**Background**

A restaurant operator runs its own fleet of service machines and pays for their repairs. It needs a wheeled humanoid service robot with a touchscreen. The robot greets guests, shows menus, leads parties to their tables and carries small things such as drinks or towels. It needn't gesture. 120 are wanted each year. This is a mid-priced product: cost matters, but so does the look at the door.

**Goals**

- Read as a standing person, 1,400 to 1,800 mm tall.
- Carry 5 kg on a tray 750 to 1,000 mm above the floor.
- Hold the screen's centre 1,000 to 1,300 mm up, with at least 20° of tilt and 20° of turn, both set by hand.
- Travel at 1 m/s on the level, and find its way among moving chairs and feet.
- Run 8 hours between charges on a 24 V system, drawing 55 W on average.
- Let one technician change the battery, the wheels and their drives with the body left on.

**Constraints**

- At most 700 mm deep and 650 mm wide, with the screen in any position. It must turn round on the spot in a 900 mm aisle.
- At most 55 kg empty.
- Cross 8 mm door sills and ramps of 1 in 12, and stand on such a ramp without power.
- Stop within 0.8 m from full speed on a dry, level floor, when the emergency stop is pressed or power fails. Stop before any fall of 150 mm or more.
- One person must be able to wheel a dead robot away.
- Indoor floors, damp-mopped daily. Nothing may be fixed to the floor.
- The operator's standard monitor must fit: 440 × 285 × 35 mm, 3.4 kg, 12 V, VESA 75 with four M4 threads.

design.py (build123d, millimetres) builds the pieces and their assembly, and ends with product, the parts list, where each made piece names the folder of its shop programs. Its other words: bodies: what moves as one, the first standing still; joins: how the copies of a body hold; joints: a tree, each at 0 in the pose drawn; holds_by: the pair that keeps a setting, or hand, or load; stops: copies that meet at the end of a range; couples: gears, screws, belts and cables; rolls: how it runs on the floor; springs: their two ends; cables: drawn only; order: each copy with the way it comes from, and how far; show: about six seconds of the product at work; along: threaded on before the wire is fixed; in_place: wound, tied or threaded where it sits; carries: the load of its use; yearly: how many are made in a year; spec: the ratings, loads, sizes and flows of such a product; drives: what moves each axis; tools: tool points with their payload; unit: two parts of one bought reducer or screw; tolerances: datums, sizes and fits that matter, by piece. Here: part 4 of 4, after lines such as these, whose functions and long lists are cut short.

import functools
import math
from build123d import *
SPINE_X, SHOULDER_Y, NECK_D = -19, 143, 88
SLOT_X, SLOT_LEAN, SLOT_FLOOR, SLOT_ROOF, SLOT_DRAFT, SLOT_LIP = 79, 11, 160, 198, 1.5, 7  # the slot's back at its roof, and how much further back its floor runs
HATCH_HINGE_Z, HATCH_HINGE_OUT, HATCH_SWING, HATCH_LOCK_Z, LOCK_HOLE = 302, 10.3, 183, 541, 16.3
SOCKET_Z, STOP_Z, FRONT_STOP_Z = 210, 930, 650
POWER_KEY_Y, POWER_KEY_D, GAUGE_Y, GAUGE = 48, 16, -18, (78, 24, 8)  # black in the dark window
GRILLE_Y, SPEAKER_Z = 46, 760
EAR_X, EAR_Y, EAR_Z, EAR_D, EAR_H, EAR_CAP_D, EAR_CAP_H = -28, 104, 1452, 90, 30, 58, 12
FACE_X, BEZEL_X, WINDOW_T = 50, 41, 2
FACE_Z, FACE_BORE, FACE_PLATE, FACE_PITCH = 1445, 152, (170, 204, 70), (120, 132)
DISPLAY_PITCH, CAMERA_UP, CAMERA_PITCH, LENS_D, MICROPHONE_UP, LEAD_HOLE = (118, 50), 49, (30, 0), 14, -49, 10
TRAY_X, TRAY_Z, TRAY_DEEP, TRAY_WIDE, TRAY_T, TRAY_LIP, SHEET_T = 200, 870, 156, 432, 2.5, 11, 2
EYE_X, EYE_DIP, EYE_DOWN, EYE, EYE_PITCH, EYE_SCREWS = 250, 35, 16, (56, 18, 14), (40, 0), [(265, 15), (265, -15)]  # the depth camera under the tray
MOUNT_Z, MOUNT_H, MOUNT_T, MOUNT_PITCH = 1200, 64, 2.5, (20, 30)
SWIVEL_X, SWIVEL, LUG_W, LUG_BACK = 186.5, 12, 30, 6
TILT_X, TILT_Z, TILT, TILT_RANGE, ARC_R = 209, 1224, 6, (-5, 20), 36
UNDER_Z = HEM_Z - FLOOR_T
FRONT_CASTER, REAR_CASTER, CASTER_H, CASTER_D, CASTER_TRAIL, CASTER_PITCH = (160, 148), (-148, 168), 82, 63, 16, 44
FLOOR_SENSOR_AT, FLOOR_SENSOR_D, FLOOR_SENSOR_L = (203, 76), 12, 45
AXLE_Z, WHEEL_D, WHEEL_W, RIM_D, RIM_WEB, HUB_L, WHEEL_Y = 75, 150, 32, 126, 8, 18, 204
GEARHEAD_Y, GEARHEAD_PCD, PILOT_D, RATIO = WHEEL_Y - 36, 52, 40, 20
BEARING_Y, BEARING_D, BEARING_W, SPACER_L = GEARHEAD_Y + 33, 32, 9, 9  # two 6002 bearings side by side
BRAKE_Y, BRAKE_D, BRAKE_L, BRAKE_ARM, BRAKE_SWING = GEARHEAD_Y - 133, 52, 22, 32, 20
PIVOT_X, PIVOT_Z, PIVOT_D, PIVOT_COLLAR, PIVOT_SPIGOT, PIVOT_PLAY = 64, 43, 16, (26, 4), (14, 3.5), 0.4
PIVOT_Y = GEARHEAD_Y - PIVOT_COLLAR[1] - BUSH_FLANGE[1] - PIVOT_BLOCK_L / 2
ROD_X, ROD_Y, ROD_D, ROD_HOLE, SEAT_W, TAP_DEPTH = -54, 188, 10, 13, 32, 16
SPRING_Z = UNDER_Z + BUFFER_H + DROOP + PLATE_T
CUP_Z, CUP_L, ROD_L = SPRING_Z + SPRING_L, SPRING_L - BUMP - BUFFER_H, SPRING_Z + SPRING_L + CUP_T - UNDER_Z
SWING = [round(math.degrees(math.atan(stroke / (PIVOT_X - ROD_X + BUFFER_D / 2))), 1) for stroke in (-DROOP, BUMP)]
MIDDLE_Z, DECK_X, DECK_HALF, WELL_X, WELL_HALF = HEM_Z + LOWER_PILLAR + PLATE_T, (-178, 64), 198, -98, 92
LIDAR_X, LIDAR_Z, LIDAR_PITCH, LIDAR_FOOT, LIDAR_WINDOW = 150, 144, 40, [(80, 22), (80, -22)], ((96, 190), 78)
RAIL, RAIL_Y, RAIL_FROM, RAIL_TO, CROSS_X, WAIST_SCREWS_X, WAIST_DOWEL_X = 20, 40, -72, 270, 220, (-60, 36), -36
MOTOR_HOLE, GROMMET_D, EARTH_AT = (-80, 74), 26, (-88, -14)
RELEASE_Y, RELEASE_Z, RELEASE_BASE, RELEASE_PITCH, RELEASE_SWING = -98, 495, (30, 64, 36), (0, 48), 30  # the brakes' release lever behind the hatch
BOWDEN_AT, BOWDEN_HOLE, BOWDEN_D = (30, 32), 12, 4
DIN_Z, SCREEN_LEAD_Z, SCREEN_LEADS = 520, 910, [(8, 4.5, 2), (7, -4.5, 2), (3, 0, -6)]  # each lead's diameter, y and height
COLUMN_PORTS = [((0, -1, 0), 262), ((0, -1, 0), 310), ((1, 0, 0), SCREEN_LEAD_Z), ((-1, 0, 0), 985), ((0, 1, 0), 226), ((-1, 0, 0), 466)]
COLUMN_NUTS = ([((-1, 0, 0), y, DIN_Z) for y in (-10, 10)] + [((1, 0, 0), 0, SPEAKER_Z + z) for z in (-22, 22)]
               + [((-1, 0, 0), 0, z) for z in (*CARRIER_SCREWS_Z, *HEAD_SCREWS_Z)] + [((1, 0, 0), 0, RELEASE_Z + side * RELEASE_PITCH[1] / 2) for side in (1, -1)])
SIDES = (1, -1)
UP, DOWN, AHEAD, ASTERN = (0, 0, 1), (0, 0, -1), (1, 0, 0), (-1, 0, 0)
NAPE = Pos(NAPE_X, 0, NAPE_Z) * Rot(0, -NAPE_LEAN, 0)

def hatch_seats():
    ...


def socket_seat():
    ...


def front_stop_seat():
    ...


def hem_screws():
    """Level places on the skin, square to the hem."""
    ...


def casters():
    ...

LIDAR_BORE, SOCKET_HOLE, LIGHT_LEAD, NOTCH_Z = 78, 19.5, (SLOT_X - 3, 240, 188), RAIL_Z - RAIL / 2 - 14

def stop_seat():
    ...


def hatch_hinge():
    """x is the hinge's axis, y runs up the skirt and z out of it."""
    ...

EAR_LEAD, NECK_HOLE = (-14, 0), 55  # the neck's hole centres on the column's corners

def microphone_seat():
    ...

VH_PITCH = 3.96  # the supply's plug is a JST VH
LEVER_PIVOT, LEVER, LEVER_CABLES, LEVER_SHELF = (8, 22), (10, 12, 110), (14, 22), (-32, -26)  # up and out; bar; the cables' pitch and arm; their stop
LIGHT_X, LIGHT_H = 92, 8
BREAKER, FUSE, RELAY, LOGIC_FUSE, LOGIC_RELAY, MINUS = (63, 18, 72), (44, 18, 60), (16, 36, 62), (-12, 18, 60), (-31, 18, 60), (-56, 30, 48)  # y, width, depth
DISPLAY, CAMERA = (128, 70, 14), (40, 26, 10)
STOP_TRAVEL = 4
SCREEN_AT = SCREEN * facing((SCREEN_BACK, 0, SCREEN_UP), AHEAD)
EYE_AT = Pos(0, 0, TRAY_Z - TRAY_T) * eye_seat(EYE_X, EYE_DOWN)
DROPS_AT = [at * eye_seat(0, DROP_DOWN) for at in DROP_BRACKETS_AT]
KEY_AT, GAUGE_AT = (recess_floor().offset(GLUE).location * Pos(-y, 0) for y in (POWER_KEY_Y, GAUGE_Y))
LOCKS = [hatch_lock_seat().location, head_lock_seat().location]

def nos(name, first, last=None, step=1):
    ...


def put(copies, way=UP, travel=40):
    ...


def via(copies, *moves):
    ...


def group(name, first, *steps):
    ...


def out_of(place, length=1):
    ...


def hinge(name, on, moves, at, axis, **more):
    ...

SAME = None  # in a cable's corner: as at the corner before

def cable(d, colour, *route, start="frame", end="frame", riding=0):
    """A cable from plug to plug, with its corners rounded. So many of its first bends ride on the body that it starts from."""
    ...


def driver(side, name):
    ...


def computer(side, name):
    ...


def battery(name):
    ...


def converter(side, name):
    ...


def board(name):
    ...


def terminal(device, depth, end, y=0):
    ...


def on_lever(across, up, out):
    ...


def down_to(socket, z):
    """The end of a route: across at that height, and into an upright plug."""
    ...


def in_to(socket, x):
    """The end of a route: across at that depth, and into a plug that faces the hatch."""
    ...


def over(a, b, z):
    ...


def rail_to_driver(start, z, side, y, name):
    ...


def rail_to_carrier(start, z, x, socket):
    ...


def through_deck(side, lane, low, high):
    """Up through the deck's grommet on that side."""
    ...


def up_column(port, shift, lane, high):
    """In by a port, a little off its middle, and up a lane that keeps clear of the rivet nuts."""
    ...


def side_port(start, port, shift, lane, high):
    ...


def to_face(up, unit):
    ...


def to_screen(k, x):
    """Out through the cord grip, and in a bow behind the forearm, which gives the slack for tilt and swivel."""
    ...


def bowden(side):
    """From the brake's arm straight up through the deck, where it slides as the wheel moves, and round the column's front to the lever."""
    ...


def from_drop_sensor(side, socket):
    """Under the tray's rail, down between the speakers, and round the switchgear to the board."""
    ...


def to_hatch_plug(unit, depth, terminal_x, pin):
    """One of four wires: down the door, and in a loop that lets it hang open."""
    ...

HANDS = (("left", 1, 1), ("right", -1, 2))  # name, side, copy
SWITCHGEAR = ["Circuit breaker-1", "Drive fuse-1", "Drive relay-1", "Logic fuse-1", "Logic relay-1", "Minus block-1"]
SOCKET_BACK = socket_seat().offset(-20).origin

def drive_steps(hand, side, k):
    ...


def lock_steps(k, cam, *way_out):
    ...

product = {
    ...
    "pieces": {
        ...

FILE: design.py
        **{name: {"bought": standard} for name, standard in {
            "Caster screw": "ISO7380 M5x8", "Chassis screw": "ISO4762 M5x10", "Gearhead screw": "ISO4762 M5x20", "Wheel screw": "ISO7380 M6x16",
            "Skid screw": "ISO4762 M6x12", "Sensor nut": "ISO4035 M12x1", "Pillar screw": "ISO7380 M6x20", "Unit screw": "ISO7380 M4x8",
            "Carrier screw": "ISO7380 M5x10", "Drive dowel": "ISO2338 5x10", "Pivot block screw": "ISO7380 M5x16", "Pivot screw": "ISO7380 M8x16", "End screw": "ISO7380 M6x16",
            "Rod screw": "ISO7380 M5x12", "Lever screw": "ISO7380 M5x12", "Hand screw": "ISO7380 M5x12", "Sensor screw": "ISO7380 M3x6",
            "Standoff": "STANDOFF M3x12", "Board screw": "ISO7380 M3x6", "Lidar screw": "ISO7380 M3x10", "Earth screw": "ISO7380 M4x8",
            "Clinch nut M3": "CLINCH M3", "Clinch nut M4": "CLINCH M4", "Clinch nut M5": "CLINCH M5",
            "Battery tray screw": "ISO4762 M5x12", "Column bolt": "ISO4762 M6x25", "Column washer": "ISO7089 M6", "Waist dowel": "ISO2338 5x10",
            "Tube screw": "ISO7380 M5x12", "Speaker screw": "ISO7380 M4x10", "Block screw": "ISO7380 M5x16", "Hinge pin": "ISO2338 3x80",
            "Cam screw": "ISO7380 M4x12", "Waist screw": "ISO4762 M6x10", "Torso screw": "ISO10642 M4x16", "Shoulder screw": "ISO4762 M6x16", "Tongue screw": "ISO4762 M5x12",
            "Panel magnet": "MAGNET 10x3", "Cuff screw": "ISO7380 M4x8", "Post screw": "ISO7380 M6x16", "Tray screw": "ISO7380 M6x12",
            "Bracket screw": "ISO7380 M4x8", "Camera screw": "ISO7380 M3x6", "Friction washer": "NYLON M6", "Mount nut": "ISO7040 M6", "Screen screw": "ISO7380 M4x10",
            "Neck washer": "ISO7089 M4", "Neck screw": "ISO7380 M4x8", "Head screw": "ISO7380 M5x12",
            "Ear screw": "ISO4026 M4x20", "Face screw": "ISO7380 M4x10", "Display screw": "ISO7380 M3x6"}.items()},
    },
    "bodies": {
        "frame": ["Bottom plate-1"],
        **{name: copies for hand, side, k in HANDS for name, copies in {
            f"{hand} swing arm": [f"{hand.title()} drive plate-1", *nos("Bearing outer ring", k, k + 2, 2), *nos("Gearhead screw", 4 * k - 3, 4 * k),
                                  *(f"{part}-{k}" for part in ("Pivot pin", "Pivot washer", "Pivot screw", "End washer", "End screw", "Motor stator", "Motor brake", "Motor encoder",
                                                               "Gearhead", "Bearing housing", "Circlip"))],
            f"{hand} wheel": [*nos("Bearing inner ring", k, k + 2, 2),
                              *(f"{part}-{k}" for part in ("Wheel shaft", "Gearhead output", "Wheel spacer", "Wheel key", "Wheel rim", "Tyre", "Wheel washer", "Wheel screw"))],
            f"{hand} rotor": [f"Motor rotor-{k}"], f"{hand} brake arm": [f"Brake arm-{k}"]}.items()},
        **{f"caster {part} {k}": [f"Caster {part}-{k}"] for k in (1, 2, 3, 4) for part in ("fork", "wheel")},
        "knuckle": ["Mount knuckle-1", *nos("Mount bolt", 1, 6), *nos("Mount nut", 1, 6), *nos("Friction washer", 1, 12)],
        "screen": ["Tilt yoke-1", "Touchscreen case-1", "Touchscreen glass-1", *nos("Screen screw", 1, 4)],
        "hatch": ["Hatch door-1", "Hatch window-1", "Hinge leaf-1", "Hinge pin-1", "Lock barrel-1", "Lock nut-1", "Power key-1", "Key nut-1", "Battery gauge-1"],
        **{f"{name} key": [f"Lock plug-{k}", f"{name.title()} cam-1", f"Cam washer-{k}", f"Cam screw-{k}"] for k, name in ((1, "hatch"), (2, "head"))},
        "stop button": ["Stop button-1"], "front stop button": ["Stop button-2"], "release lever": ["Release lever-1"],
    },
    "joins": [
        # Screws in metal without a lock nut go in with medium threadlocker, which is not listed as a join
        # Fillet welds: MIG in steel, TIG on the aluminium post
        *[["Column tube-1", plate, "weld"] for plate in ("Column foot-1", "Waist plate-1", "Back plate-1", "Neck plate-1")],
        *[["Cross tube-1", rail, "weld"] for rail in nos("Tray rail", 1, 2)], ["Post tube-1", "Post foot-1", "weld"],
        *[join for hand, side, k in HANDS for join in (
            *[[f"Bearing inner ring-{n}", f"Wheel shaft-{k}", "press"] for n in (k, k + 2)],
            *[[f"{part}-{n}", f"{holder}-{k}", "press"] for part, holder in (("Buffer", "Guide rod"), ("Pivot bush", "Pivot block")) for n in (k, k + 2)],
            *[[dowel, f"{holder}-{k}", "press"] for dowel in nos("Drive dowel", 2 * k - 1, 2 * k) for holder in ("Pivot block", "Drive carrier")],
            [f"Circlip-{k}", f"Bearing housing-{k}", "snap"], [f"Tyre-{k}", f"Wheel rim-{k}", "press"], [f"Rail cap-{k}", f"Tray rail-{k}", "press"],
            [f"Ear board-{k}", "Head shell-1", "glue"])],
        *[[nut, holder, "crimp"] for nuts, holder in (
            (nos("Rivet nut M4", 1, 8), "Skirt-1"), (nos("Rivet nut M4", 9, 14), "Head shell-1"), (nos("Rivet nut M5", 1, 10), "Column tube-1"), (nos("Rivet nut M5", 11, 14), "Post tube-1"),
            (nos("Rivet nut M6", 1, 3), "Tray rail-1"), (nos("Rivet nut M6", 4, 6), "Tray rail-2"),
            (nos("Rivet nut M6", 7, 9) + nos("Hand nut", 1, 2), "Left arm-1"), (nos("Rivet nut M6", 10, 12) + nos("Hand nut", 3, 4), "Right arm-1")) for nut in nuts],
        *[[part, holder, how] for parts, holder, how in (
            (nos("Clinch nut M4", 1, 17), "Middle deck-1", "press"), (nos("Standoff", 1, 4) + nos("Clinch nut M4", 18, 21), "Board carrier-1", "press"),
            (nos("Clinch nut M4", 22, 25), "Tray plate-1", "press"), (nos("Clinch nut M4", 26, 27), "Camera bracket-1", "press"), (nos("Clinch nut M3", 1, 6), "Face plate-1", "press"),
            (nos("Clinch nut M4", 28, 29), "Sensor bracket-1", "press"), (nos("Clinch nut M4", 30, 31), "Sensor bracket-2", "press"), (nos("Drive dowel", 5, 8), "Bottom plate-1", "press"),
            (nos("Clinch nut M5", 1, 2), "Shoulder bracket-1", "press"), (nos("Clinch nut M5", 3, 4), "Shoulder bracket-2", "press"),
            (nos("Waist dowel", 1, 2), "Waist plate-1", "press"), (["Harness bush-1"], "Column tube-1", "press"),
            (nos("Grommet", 1, 2) + nos("Bowden grommet", 1, 2), "Middle deck-1", "snap"), (["Cord grip-1"], "Torso-1", "snap"),
            (nos("Column grommet", 1, 6), "Column tube-1", "snap"), (SWITCHGEAR, "Mounting rail-1", "snap"),
            (["Slot light-1", "Hatch seal-1"], "Skirt-1", "glue"), (nos("Hinge block", 1, 2), "Hatch surround-1", "glue"),
            (["Hinge pin-1"], "Hinge leaf-1", "glue"), (["Battery gauge-1"], "Hatch window-1", "glue"),
            (nos("Panel magnet", 1, 4) + ["Collar-1"], "Torso-1", "glue"),
            (nos("Panel magnet", 1, 4), "Back panel-1", "magnet"), (["Face window-1", "Face bezel-1"], "Head shell-1", "glue")) for part in parts],
        ["Battery strap-1", "Battery-1", "tie"], ["Battery-1", "Battery tray-1", "rests"],  # the strap passes under the bridge and closes by hook and loop
        ["Tray mat-1", "Tray plate-1", "glue"], ["Hatch window-1", "Hatch door-1", "glue"], ["Hinge leaf-1", "Hatch door-1", "glue"], ["Post cap-1", "Post tube-1", "press"],
        ["Face grommet-1", "Face plate-1", "snap"], ["Microphone-1", "Face window-1", "glue"], ["Face bezel-1", "Face window-1", "glue"],
    ],
    # Each pivot block is screwed to its carrier in the pinning jig, and both dowel holes are drilled and reamed 5 H7 through the two.
    # They are stamped with their pair's number and side, parted and deburred, and go together again as that pair.
    "tolerances": {"together": [["Pivot block", "Drive carrier"]]},
    "joints": [
        *[joint for hand, side, k in HANDS for joint in (
            hinge(f"{hand} suspension", "frame", f"{hand} swing arm", (PIVOT_X, side * PIVOT_Y, PIVOT_Z), (0, 1, 0), range=SWING),
            hinge(f"{hand} wheel", f"{hand} swing arm", f"{hand} wheel", (0, side * (BEARING_Y + BEARING_W), AXLE_Z), (0, 1, 0)),
            hinge(f"{hand} rotor", f"{hand} swing arm", f"{hand} rotor", (0, side * (GEARHEAD_Y - 88), AXLE_Z), (0, 1, 0)),
            hinge(f"{hand} brake arm", f"{hand} swing arm", f"{hand} brake arm", (0, side * BRAKE_Y, AXLE_Z), (0, -1, 0), range=[0, BRAKE_SWING]))],
        hinge("brake release", "frame", "release lever", on_lever(0, *LEVER_PIVOT), (0, 1, 0), range=[0, RELEASE_SWING], holds_by=["Release base-1", "Release lever-1"]),
        *[joint for k, (x, y) in enumerate(casters(), 1) for joint in (
            hinge(f"caster swivel {k}", "frame", f"caster fork {k}", (x, y, CASTER_H - 10), UP),
            hinge(f"caster wheel {k}", f"caster fork {k}", f"caster wheel {k}", (x - CASTER_TRAIL, y, CASTER_D / 2), (0, 1, 0)))],
        hinge("screen swivel", "frame", "knuckle", (SWIVEL_X, 0, MOUNT_Z), UP, range=[-SWIVEL, SWIVEL], holds_by=["Friction washer-1", "Mount base-1"]),
        hinge("screen tilt", "knuckle", "screen", (TILT_X, 0, TILT_Z), (0, -1, 0), range=[v - TILT for v in TILT_RANGE], holds_by=["Friction washer-3", "Tilt yoke-1"]),
        hinge("hatch", "frame", "hatch", hatch_hinge().origin, (0, -1, 0), range=[0, HATCH_SWING], after={"hatch lock": 90}, holds_by="hand"),
        hinge("hatch lock", "hatch", "hatch key", LOCKS[0].position, out_of(LOCKS[0]), range=[0, 90], holds_by=["Lock barrel-1", "Lock plug-1"]),
        hinge("head lock", "frame", "head key", LOCKS[1].position, out_of(LOCKS[1]), range=[0, 90], holds_by=["Lock barrel-2", "Lock plug-2"]),
        *[{"name": name, "type": "slide", "on": "frame", "moves": f"{name} button", "at": list(at.origin), "axis": list(-at.z_dir),
           "range": [0, STOP_TRAVEL], "holds_by": [f"Stop switch-{k}", f"Stop button-{k}"]}
          for k, name, at in ((1, "stop", stop_seat()), (2, "front stop", front_stop_seat()))],
    ],
    "stops": [
        *[{"joint": f"{hand} suspension", "at": at, "between": [f"{hand.title()} drive plate-1", f"Buffer-{n}"]} for hand, side, k in HANDS for at, n in zip(SWING, (k, k + 2))],
        *[{"joint": "brake release", "at": at, "between": ["Release lever-1", "Release base-1"]} for at in (0, RELEASE_SWING)],
        *[{"joint": "screen swivel", "at": side * SWIVEL, "between": ["Mount knuckle-1", "Mount base-1"]} for side in SIDES],
        *[{"joint": "screen tilt", "at": v - TILT, "between": ["Tilt yoke-1", "Mount bolt-5"]} for v in TILT_RANGE],
        {"joint": "hatch", "at": HATCH_SWING, "between": ["Lock plug-1", "Skirt-1"]},
    ],
    "couples": [couple for hand, side, k in HANDS for couple in (
        {"follows": f"{hand} rotor", "drive": f"{hand} wheel", "ratio": RATIO, "between": [f"Motor rotor-{k}", f"Gearhead output-{k}"], "unit": True},
        {"follows": f"{hand} brake arm", "drive": "brake release", "ratio": BRAKE_SWING / RELEASE_SWING, "cable": True})],
    # 90 W at 3000 rpm is 0.286 N m; through 20:1 at 90% that is 5.1 N m at 150 rpm, or 1.18 m/s. The drivers limit the peak to 8 N m.
    # Without power each brake holds 2.4 N m at its wheel, and a ramp of 1 in 12 asks 1.65 of the loaded robot. The two stop it from 1.18 m/s in 0.62 m;
    # on a slope, which the inertial sensor finds, the controller keeps to 0.5 m/s, and they stop it in 0.35 m down 1 in 12.
    "drives": [{"joint": f"{hand} wheel", "by": [f"Motor stator-{k}", f"Motor rotor-{k}"], "rated": 5.1, "peak": 8, "speed": 900, "brake": True} for hand, side, k in HANDS],
    # Each spring pushes with 29 N. With the drive's own weight its wheel bears 85 N; it drops 10 (53 N), and meets its buffer 3 up. The casters bear the rest.
    # Loaded, the robot weighs 53.8 kg, with its centre at x 31, z 457. Braking then asks 32 N m at most, and the rear casters lift at 42; chocked, it stands on a slope of 10 degrees.
    # Pushed sideways when empty, it rocks at about 40 N m, by 3 degrees, onto a tyre and its buffer; going over that takes 91 N m.
    # Stopped dead by a sill at 1.18 m/s, with the skid's edge come down to the floor, it pitches 17 of the 25 degrees that it can bear; it falls back from up to 1.3 m/s.
    "springs": [{"copy": f"Suspension spring-{k}", "from": ["frame", [ROD_X, side * ROD_Y, CUP_Z]], "to": [f"{hand} swing arm", [ROD_X, side * ROD_Y, SPRING_Z]]} for hand, side, k in HANDS],
    "rolls": {"along": [1, 0, 0], "wheels": [*([f"{hand} wheel", f"Tyre-{k}"] for hand, side, k in HANDS), *([f"caster wheel {k}", f"Caster wheel-{k}"] for k in (1, 2, 3, 4))]},
    "tools": [{"on": "Tray plate-1", "at": [235, 0, TRAY_Z], "payload_kg": 5}],
    "carries": [{"on": ["Tray plate-1"], "newtons": 50}],
    # Rails. Each minus has its own lead to the minus block, or runs in one sheath with its plus.
    #   24 V main: battery (20 Ah, 30 A, 29.4 V when full) > circuit breaker 20 A, and battery > minus block, in 2.5 mm2.
    #   Frame: bonded to the minus block in 2.5 mm2, by the lug on the deck, and nowhere else; a chafed plus lead opens its fuse or the breaker.
    #   Charging: socket > the battery's own protection board, 5 A; that port only takes current in, so the socket's pins are dead.
    #   The protection board cuts the charge in that port's minus, so the socket's minus goes to the battery alone; the control board gets only the third pin, which the charger's plug joins to it.
    #   24 V drives: breaker > fuse 16 A > contactor 25 A > two servo drivers (10 A each; a motor takes 4.5 A rated, 7 A at peak), in 1.5 mm2.
    #   24 V logic: breaker > fuse 5 A > control board (0.5 A), and > logic relay > both converters (2.5 A), in 0.75 mm2. The control board takes it by a JST VH plug (10 A), and makes its own 5 V.
    #   12 V, 8 A: converter > navigation computer, interface computer, touchscreen (3 A in all).  5 V, 5 A: converter > face display.
    # Left and right motor, brake and encoder: their servo driver, by three leads each; the drivers hang on the control board's RS-485 bus.
    # Two stop buttons, two channels, each through a contact of both buttons in series: one feeds the contactor's coil, the other both drivers' enable inputs. Either alone takes
    # the torque off and lets the spring-applied brakes fall in, as does any loss of supply; the computers stay on. The control board reads both
    # channels and the contactor's mirror contact, and doesn't start again while they disagree. The drivers limit their own inrush.
    # Brake release: the lever behind the hatch lifts both brakes by Bowden cables, without current, and latches, so that the robot can be wheeled away.
    # Its switch lies in series with the contactor's coil too, so the drives are dead while it is up.
    # Power key and battery gauge, in the hatch's window: control board. The key closes the logic relay, or has the computers shut down before it opens.
    # The breaker behind the hatch is for service and storage. Ear boards and slot light: the control board's three light outputs.
    # The two drop sensors under the tray: control board. They meet the floor 1.29 m ahead of the front casters and 330 to each side, outside all wheels, and stop
    # the robot at a fall of 130 or more; with 0.1 s of delay it needs 0.74 m. The two floor sensors under the nose back them up at a creep.
    # These four and the charging socket's third pin, which has a clamp, a blocking diode and a filter on the board, each block driving.
    # Lidar and depth camera (sills, feet, steps down, seats and table tops): navigation computer, by USB. The robot turns on the spot, and doesn't travel backward.
    # Touch, video, face display, camera, microphone and speakers: interface computer.
    # On the control board each pin-out has a JST plug of its own: supply VH 2; each stop button XA 4, contactor XA 5, brake release XA 2, computer XA 3; hatch XH 5,
    # drivers XH 4, floor and drop sensors XH 3, slot light and logic relay XH 2; ears PH 3, charging socket PH 2.
    # Switchgear, board and converters face the hatch, and the battery lifts out through it. The leads of the skirt and the door are clipped to their
    # walls, and are plugged in through the hatch once the skirt is on. The rear stop button's lead loops up to the back opening, and is plugged in there.
    "cables": [
        cable(4, "red", battery("plus"), (SAME, SAME, 400), *down_to(terminal(BREAKER, 42, -1), 455)),
        cable(4, "black", battery("minus"), (SAME, SAME, 400), *down_to(terminal(MINUS, 42, -1, -10), 455)),
        cable(4, "green", (EARTH_AT[0], EARTH_AT[1] - 15, MIDDLE_Z + 2), (SAME, -48, SAME), (-102, SAME, 230), (SAME, SAME, 410), *down_to(terminal(MINUS, 42, -1, 10), 455)),
        cable(4, "red", *over(terminal(BREAKER, 12, 1), terminal(FUSE, 38, 1), DIN_Z + 56)),
        cable(4, "red", *over(terminal(BREAKER, 38, 1), terminal(LOGIC_FUSE, 38, 1), DIN_Z + 66)),
        cable(3, "red", *over(terminal(FUSE, 42, -1), terminal(RELAY, 42, -1), DIN_Z - 52)),
        cable(2.5, "red", *over(terminal(LOGIC_FUSE, 42, -1), terminal(LOGIC_RELAY, 42, -1), DIN_Z - 50)),
        *[lead for side in SIDES for lead in (
            cable(3, "red", *rail_to_driver(terminal(RELAY, 36, -1, side * 12), 452, side, 104, "plus")),
            cable(3, "black", *rail_to_driver(terminal(MINUS, 23, -1, side * 10), 456, side, 110, "minus")),
            cable(2.5, "red", *rail_to_carrier(terminal(LOGIC_RELAY, 34, -1, side * 5), 461, -96, converter(side, "plus"))),
            cable(2.5, "black", *rail_to_carrier(terminal(MINUS, 32, -1, side * 5), 464, -92, converter(side, "minus"))))],
        cable(2.5, "red", *rail_to_carrier(terminal(LOGIC_FUSE, 32, -1), 458, -68, board("supply") + Vector(0, VH_PITCH / 2, 0))),
        cable(2.5, "black", *rail_to_carrier(terminal(MINUS, 14, -1), 460, -65, board("supply") - Vector(0, VH_PITCH / 2, 0))),
        cable(4, "grey", *rail_to_carrier(terminal(RELAY, 28, -1), 466, -70, board("contactor"))),
        cable(3, "grey", *rail_to_carrier(terminal(LOGIC_RELAY, 10, -1), 468, -68, board("logic relay"))),
        cable(4, "red", SOCKET_BACK, (-196, SAME, SAME), (SAME, -98, SAME), *down_to(battery("charge"), SOCKET_Z)),
        cable(3, "grey", SOCKET_BACK + Vector(0, 0, 4), (-198, SAME, SAME), (SAME, -104, SAME), (-186, SAME, 345), (-100, SAME, SAME), *in_to(board("charger"), -100)),
        cable(4, "grey", (LIGHT_X, LIGHT_LEAD[1], SLOT_ROOF - 4), (SLOT_X + 3, *LIGHT_LEAD[1:]), (40, SAME, SAME), (-20, 232, 290), (-104, 196, 350), (SAME, 100, SAME),
              *in_to(board("slot light"), -104)),
        *[cable(1.6, colour, *to_hatch_plug(unit, depth, (-1) ** pin * 2, pin), start="hatch", riding=2) for pin, (colour, unit, depth) in enumerate(
            (("white", KEY_AT, 20 - WINDOW_T), ("black", KEY_AT, 20 - WINDOW_T), ("red", GAUGE_AT, GAUGE[2]), ("black", GAUGE_AT, GAUGE[2])), 1)],
        *[cable(4, "orange", converter(1, name), (-94, SAME, SAME), (SAME, side * 100, z), *down_to(computer(side, "supply"), z)) for side, name, z in ((1, "a", 268), (-1, "c", 262))],
        *[lead for hand, side, k in HANDS for lead in (
            cable(6, "black", (-28.5, side * (MOTOR_HOLE[1] + 5.5), AXLE_Z), *through_deck(side, (0, 5.5), AXLE_Z, 232), *down_to(driver(side, "motor"), 232), start=f"{hand} swing arm"),
            cable(3, "orange", (0, side * (BRAKE_Y - 6), AXLE_Z + BRAKE_D / 2), (SAME, SAME, 128), *through_deck(side, (-6, 2), 128, 240), *down_to(driver(side, "brake"), 240), start=f"{hand} swing arm"),
            cable(5, "grey", (0, side * (GEARHEAD_Y - 153), AXLE_Z + 25), (SAME, SAME, 138), *through_deck(side, (5.5, -1), 138, 246), *down_to(driver(side, "encoder"), 246), start=f"{hand} swing arm"),
            cable(4, "grey", (FLOOR_SENSOR_AT[0], side * FLOOR_SENSOR_AT[1], UNDER_Z + FLOOR_SENSOR_L), (SAME, SAME, 122), *through_deck(side, (-4, -5), 122, 205),
                  (-86, side * 88, 250), (SAME, SAME, 352), *in_to(board(f"{hand} floor"), -78)),
            cable(3, "white", *from_drop_sensor(side, board(f"{hand} drop"))),
            cable(BOWDEN_D, "black", *bowden(side), start=f"{hand} brake arm", end="release lever"),
            cable(4, "grey", board(f"{hand} driver"), (-68, SAME, SAME), (SAME, side * 118, SAME), (SAME, SAME, 310), *down_to(driver(side, "bus"), 260)),
            cable(3, "grey", board(f"{hand} ear"), (-91, SAME, SAME), *up_column(5, (side * 5, 0), (-5, side * 11), EAR_Z + EAR_LEAD[0]),
                  (EAR_X, side * 60, SAME), (SAME, side * EAR_Y, SAME)),
            cable(3, "black", computer(-1, 3 + k), (SAME, SAME, 560), (34, side * GRILLE_Y, 670), (SAME, SAME, SPEAKER_Z - 33)))],
        cable(3, "yellow", on_lever(-RELEASE_BASE[0] / 2, -8, 30), (SAME, -74, SAME), (SAME, SAME, 466), (-68, SAME, SAME), (SAME, -66, 440), *in_to(board("release"), -68)),
        cable(3, "grey", board("computer"), (-72, SAME, SAME), (SAME, 100, 372), (computer(1, 1).X, SAME, SAME), *down_to(computer(1, 1), 260)),
        cable(4, "black", (LIDAR_X - 35, 0, LIDAR_Z + 5.5), (10, SAME, SAME), (SAME, 68, SAME), *through_deck(1, (2, -6), LIDAR_Z + 5.5, 238), *down_to(computer(1, 0), 238)),
        cable(4, "white", (EYE_AT * Pos(EYE[0] / 2, -5, EYE[2] / 2)).position, (SAME, RAIL_Y + 2, 843), (56, RAIL_Y, SAME), (52, 0, 812), (SAME, SAME, 680), *down_to(computer(1, 5), 400)),
        cable(5, "blue", *over(computer(1, "link"), computer(-1, "link"), 245)),
        cable(4, "yellow", front_stop_seat().offset(-42).origin, front_stop_seat().offset(-62).origin, (60, 85, 540), (-24, 92, 500), (SAME, SAME, board("front stop").Z),
              (-68, SAME, SAME), *in_to(board("front stop"), -68)),
        cable(4, "yellow", board("stop"), (-91, SAME, SAME), *up_column(5, (0, -3), (-4, 15.5), 925), (SPINE_X - 10, 0, 955), (SAME, SAME, COLUMN_PORTS[3][1]), (-58, SAME, SAME),
              (SAME, SAME, 1085), (-68, 28, SAME), (SAME, SAME, 990), (SAME, 0, 965), (SAME, SAME, STOP_Z + 10)),
        cable(SCREEN_LEADS[0][0], "black", converter(1, "b"), (-103, SAME, SAME), (SAME, 58, COLUMN_PORTS[4][1] - 2), *up_column(4, (0, -2), (-3, 4.5), 850), *to_screen(0, 104), end="screen"),
        cable(SCREEN_LEADS[1][0], "dark grey", *side_port(computer(-1, 7), 0, (3, -2), (-3, -4.5), 850), *to_screen(1, 96), end="screen"),
        cable(SCREEN_LEADS[2][0], "light grey", *side_port(computer(-1, 8), 0, (-4.5, 0), (4, 0), 850), *to_screen(2, 88), end="screen"),
        cable(3, "orange", converter(-1, "c"), (-92, SAME, SAME), (SAME, -96, SAME), (-24, SAME, COLUMN_PORTS[1][1] + 3), *up_column(1, (5, 3), (0, 11), FACE_Z - 10), *to_face(-10, DISPLAY)),
        *[cable(4, "black", *side_port(computer(-1, socket), 1, (shift, -3), lane, FACE_Z + up), *to_face(up, unit))
          for socket, shift, lane, up, unit in ((9, 2, (-0.5, -11), 10, DISPLAY), (10, -3, (4.5, -11), CAMERA_UP, CAMERA))],
        cable(3, "black", *side_port(computer(-1, 11), 1, (-3, 3), (4.5, 11), FACE_Z), (SPINE_X + 36, 0, SAME), (SAME, SAME, FACE_Z + MICROPHONE_UP), (FACE_X + 10, SAME, SAME),
              microphone_seat().offset(-7).origin),
    ],
    "order": [
        *[group(f"{name} caster", holder, *[put([f"Caster {part}-{k}" for part in ("plate", "fork", "wheel")], DOWN, 60) for k in range(first, last + 1)],
                put(nos("Caster screw", 4 * first - 3, 4 * last), DOWN, 95))
          for name, holder, first, last in (("left", "Caster bracket-1", 1, 1), ("right", "Caster bracket-2", 2, 2), ("rear", "Caster bridge-1", 3, 4))],
        *[step for hand in HANDS for step in drive_steps(*hand)],
        group("middle deck", "Middle deck-1", put(nos("Clinch nut M4", 1, 17), DOWN, 20), put(nos("Grommet", 1, 2) + nos("Bowden grommet", 1, 2), UP, 15),
              put([*nos("Servo driver", 1, 2), "Navigation computer-1", "Interface computer-1", "Earth lug-1"]), put(nos("Unit screw", 1, 16) + ["Earth screw-1"], UP, 60)),
        group("lidar", "Lidar bracket-1", put("Lidar-1"), put(nos("Lidar screw", 1, 4), DOWN, 140)),
        group("carrier", "Board carrier-1", put(nos("Standoff", 1, 4) + nos("Clinch nut M4", 18, 21), AHEAD, 20),
              put(["Converter 12 V-1", "Converter 5 V-1"], ASTERN), put(nos("Unit screw", 17, 20), ASTERN, 50)),
        group("column", "Column tube-1", put("Column foot-1", DOWN), put("Waist plate-1", UP, 600), put("Back plate-1", ASTERN), put("Neck plate-1", UP, 130),
              put(nos("Waist dowel", 1, 2), UP, 20), put("Harness bush-1"),
              *[put(f"Rivet nut M5-{k}", way, 70) for k, (way, y, z) in enumerate(COLUMN_NUTS, 1)],
              *[put(f"Column grommet-{k}", way, 70) for k, (way, z) in enumerate(COLUMN_PORTS, 1)]),
        group("release", "Lever plate-1", put(["Release base-1", "Release lever-1"], ASTERN), put(nos("Lever screw", 3, 4), AHEAD, 20)),
        group("speakers", "Speaker plate-1", put(nos("Speaker", 1, 2), AHEAD), put(nos("Speaker screw", 1, 4), ASTERN, 20)),
        group("door", "Hatch door-1", put("Hatch window-1", ASTERN, 50), put("Hinge leaf-1", hatch_hinge().z_dir, 20), put("Power key-1", ASTERN, 60), put(["Key nut-1", "Battery gauge-1"], AHEAD, 50)),
        group("hatch", "Hatch surround-1", put("@door", ASTERN, 70), put(nos("Hinge block", 1, 2), ASTERN), put("Hinge pin-1", (0, 1, 0), 200)),
        group("skirt", "Skirt-1", *[put(f"Rivet nut M4-{k}", s.z_dir, 120) for k, s in enumerate(hatch_seats(), 1)],
              put("Charging socket-1", socket_seat().z_dir), via("Socket nut-1", socket_seat().z_dir * -80, (0, 0, -220)),
              put(["Stop switch-2", "Stop button-2"], front_stop_seat().z_dir, 60), via("Stop nut-2", front_stop_seat().z_dir * -110, (0, 0, -680)), via("Slot light-1", (0, 0, -3), (170, 0, 0)),
              put("Hatch seal-1", ASTERN, 110), put("@hatch", ASTERN, 110), *[put(f"Hatch screw-{k}", s.z_dir, 120) for k, s in enumerate(hatch_seats(), 1)],
              *lock_steps(1, "Hatch cam-1", (0, 0, -560))),
        group("tray frame", "Tray rail-1", put("Cross tube-1", (0, -1, 0)), put("Tray rail-2", (0, -1, 0)), put(nos("Rivet nut M6", 1, 6), UP, 20), put(nos("Rail cap", 1, 2), AHEAD, 20)),
        *[step for hand, side, k in HANDS for step in (
            group(f"{hand} bracket", f"Shoulder bracket-{k}", put(nos("Clinch nut M5", 2 * k - 1, 2 * k), AHEAD, 80)),
            group(f"{hand} arm", f"{hand.title()} arm-1", put(nos("Rivet nut M6", 4 + 3 * k, 6 + 3 * k), (0, -side, 0), 20), put(nos("Hand nut", 2 * k - 1, 2 * k), DOWN, 30),
                  put(f"@{hand} bracket", (0, -side, 0)), put(nos("Shoulder screw", 3 * k - 2, 3 * k), (0, -side, 0), 140)))],
        group("torso", "Torso-1", put(nos("Panel magnet", 1, 4), ASTERN), put(["Stop switch-1", "Stop button-1"], stop_seat().z_dir, 60),
              via("Stop nut-1", stop_seat().z_dir * -60, (0, 0, -90))),
        group("depth camera", "Camera bracket-1", put(nos("Clinch nut M4", 26, 27), DOWN), put("Depth camera-1", out_of(EYE_AT)), put(nos("Camera screw", 1, 2), out_of(EYE_AT, -1), 30)),
        *[group(f"{hand} drop sensor", f"Sensor bracket-{k}", put(nos("Clinch nut M4", 26 + 2 * k, 27 + 2 * k), DOWN), put(f"Drop sensor-{k}", out_of(DROPS_AT[k - 1])),
                put(nos("Sensor screw", 2 * k - 1, 2 * k), out_of(DROPS_AT[k - 1], -1), 30)) for hand, side, k in HANDS],
        group("tray", "Tray plate-1", put(nos("Clinch nut M4", 22, 25), DOWN, 20), put(["@depth camera", "@left drop sensor", "@right drop sensor"], DOWN), put(nos("Bracket screw", 1, 6), UP, 20)),

        group("post", "Post tube-1", put("Post foot-1", DOWN), put(nos("Rivet nut M5", 11, 14), AHEAD), put("Post cap-1"), put("Mount base-1", AHEAD), put(nos("Tube screw", 5, 8), AHEAD),
              put("Mount knuckle-1", AHEAD), put(nos("Friction washer", 1, 2), (0, 1, 0), 60),
              *[step for k, side in ((1, 1), (2, -1)) for step in (via(f"Friction washer-{k + 6}", (0, 0, side * 5), (0, 60, 0)), via(f"Mount bolt-{k}", (0, 0, side * 22), (0, 60, 0)),
                                                                  via(f"Mount nut-{k}", (0, 0, -side * 9.5), (0, 60, 0)))]),
        group("screen", ["Touchscreen case-1", "Touchscreen glass-1"], put("Tilt yoke-1", out_of(SCREEN_AT, -1)), put(nos("Screen screw", 1, 4), out_of(SCREEN_AT, -1), 60)),
        *[group(f"{hand} ear", f"Ear cap-{k}", put(f"Ear screw-{k}", (0, -side, 0), 25)) for hand, side, k in HANDS],
        group("head", "Head shell-1", put(nos("Rivet nut M4", 9, 12), AHEAD), via("Neck bracket-1", (0, 0, 85), (220, 0, 0)),
              put(nos("Neck washer", 1, 4), DOWN), put(nos("Neck screw", 1, 4), DOWN),
              *[put(copy, (0, side, 0), 70) for hand, side, k in HANDS for copy in (f"Rivet nut M4-{12 + k}", f"Ear board-{k}", f"Ear ring-{k}", f"@{hand} ear")]),
        group("face", "Face plate-1", put(nos("Clinch nut M3", 1, 6) + ["Face grommet-1"], AHEAD), put(["Face display-1", "Camera-1"], ASTERN), put(nos("Display screw", 1, 6), ASTERN, 30)),
        group("window", "Face window-1", put("Microphone-1", ASTERN, 80)),

        # The screws from below go in while the plate lies on a stand.
        {"put": ["Bottom plate-1"]}, put("Nose skid-1", DOWN), put(nos("Skid screw", 1, 3)), put(nos("Hem block", 1, 4)), put(nos("Block screw", 1, 8), DOWN),
        put(nos("Lower pillar", 1, 4)), put(nos("Pillar screw", 1, 4), DOWN), put(nos("Drive dowel", 5, 8), DOWN),
        put(nos("Floor sensor", 1, 2), UP, 60), put(nos("Sensor nut", 1, 2), UP, 60),
        put(["@left caster", "@right caster", "@rear caster"], UP, 90), put("Battery tray-1", UP, 80), put(nos("Chassis screw", 1, 8) + nos("Battery tray screw", 1, 4), UP, 180),
        put("Battery-1", UP, 200), {"put": ["Battery strap-1"], "in_place": "threaded"}, put("@middle deck", UP, 70),
        put("@column", UP, 70), put(nos("Column washer", 1, 4), UP, 60), put(nos("Column bolt", 1, 4), UP, 60),
        put("@carrier", ASTERN, 200), put(nos("Tube screw", 9, 10), ASTERN, 200), put("Control board-1", ASTERN, 200), put(nos("Board screw", 1, 4), ASTERN, 200),
        put("Mounting rail-1", ASTERN, 200), put(nos("Tube screw", 1, 2), ASTERN, 200), put(SWITCHGEAR, ASTERN, 200),
        put("@speakers", AHEAD, 240), put(nos("Tube screw", 3, 4), AHEAD, 240), put("@release", AHEAD, 380), put(nos("Lever screw", 1, 2), AHEAD, 240),
        put("@skirt", UP, 1420), *[put(f"Hem {part}-{k}", out_of(at), 60) for k, at in enumerate(hem_screws(), 1) for part in ("sleeve", "screw")],
        via("@tray frame", (0, 0, 60), (330, 0, 0)), put(nos("Waist screw", 1, 4), UP, 70),
        put("@tray", UP, 60), put(nos("Tray screw", 1, 2), UP, 70), put("@post", UP, 60), put(nos("Post screw", 1, 4), UP, 70),
        put(nos("Torso spacer", 1, 4), ASTERN), put("@torso", UP, 560), put(nos("Torso screw", 1, 4), ASTERN), put("Cord grip-1", AHEAD, 50),
        *[put(f"@{hand} arm", (0, side, 0), 140) for hand, side, k in HANDS], put(nos("Tongue screw", 1, 4), ASTERN, 80), put(nos("Hand screw", 1, 4), DOWN, 30),
        put(nos("Hand cuff", 1, 2), AHEAD, 200), put(nos("Cuff screw", 1, 4), UP, 70), put("Tray mat-1", UP, 70), put("@screen", AHEAD, 120),
        *[step for k, side in ((3, 1), (4, -1), (5, 1), (6, -1)) for step in (
            put(f"Friction washer-{k}", UP if k < 5 else DOWN, 150), put(f"Friction washer-{k + 6}", (0, side, 0), 200), put(f"Mount bolt-{k}", (0, side, 0), 200),
            via(f"Mount nut-{k}", (0, -side * 14, 0), (0, 0, 150 if k < 5 else -150)))],
        put("Collar-1", UP, 200), put("@head", UP, 130), put(nos("Head screw", 1, 2), ASTERN, 120),
        # The lock is fitted to the head cover on the bench, and its key shuts it; here its parts follow the cover
        via("Head cover-1", Plane(NAPE).z_dir * 4.6, (-60, 0, 0)), *lock_steps(2, "Head cam-1", (0, 0, -75), (200, 0, 0)),
        put("@face", AHEAD), put(nos("Face screw", 1, 4), AHEAD), put("@window", AHEAD), put("Face bezel-1", AHEAD, 90),
        put("Back panel-1", ASTERN, 170),
        # Drives and lidar go in last, from below, with the robot on blocks; so they come out in service, with the body on. Their leads are plugged in through the hatch.
        put("@left drive", DOWN, 160), put("@right drive", DOWN, 160), put("@lidar", DOWN, 200), put(nos("Carrier screw", 1, 14), DOWN, 30),
    ],
    "show": [
        {"move": {"roll": 900}, "seconds": 2.5}, {"light": True, "seconds": 0.5},
        {"move": {"screen tilt": 14, "screen swivel": -SWIVEL}, "seconds": 1}, {"move": {"screen tilt": -8, "screen swivel": SWIVEL}, "seconds": 1},
        {"move": {"screen tilt": 0, "screen swivel": 0}, "seconds": 0.7}, {"move": {"roll": 0}, "seconds": 2},
    ],
    "spec": {"grams": 45000, "size": [555, 574, 1600], "volts": 24, "watts": 55, "run_hours": 8, "mates": [["Tilt yoke-1", "VESA 75"]]},
}
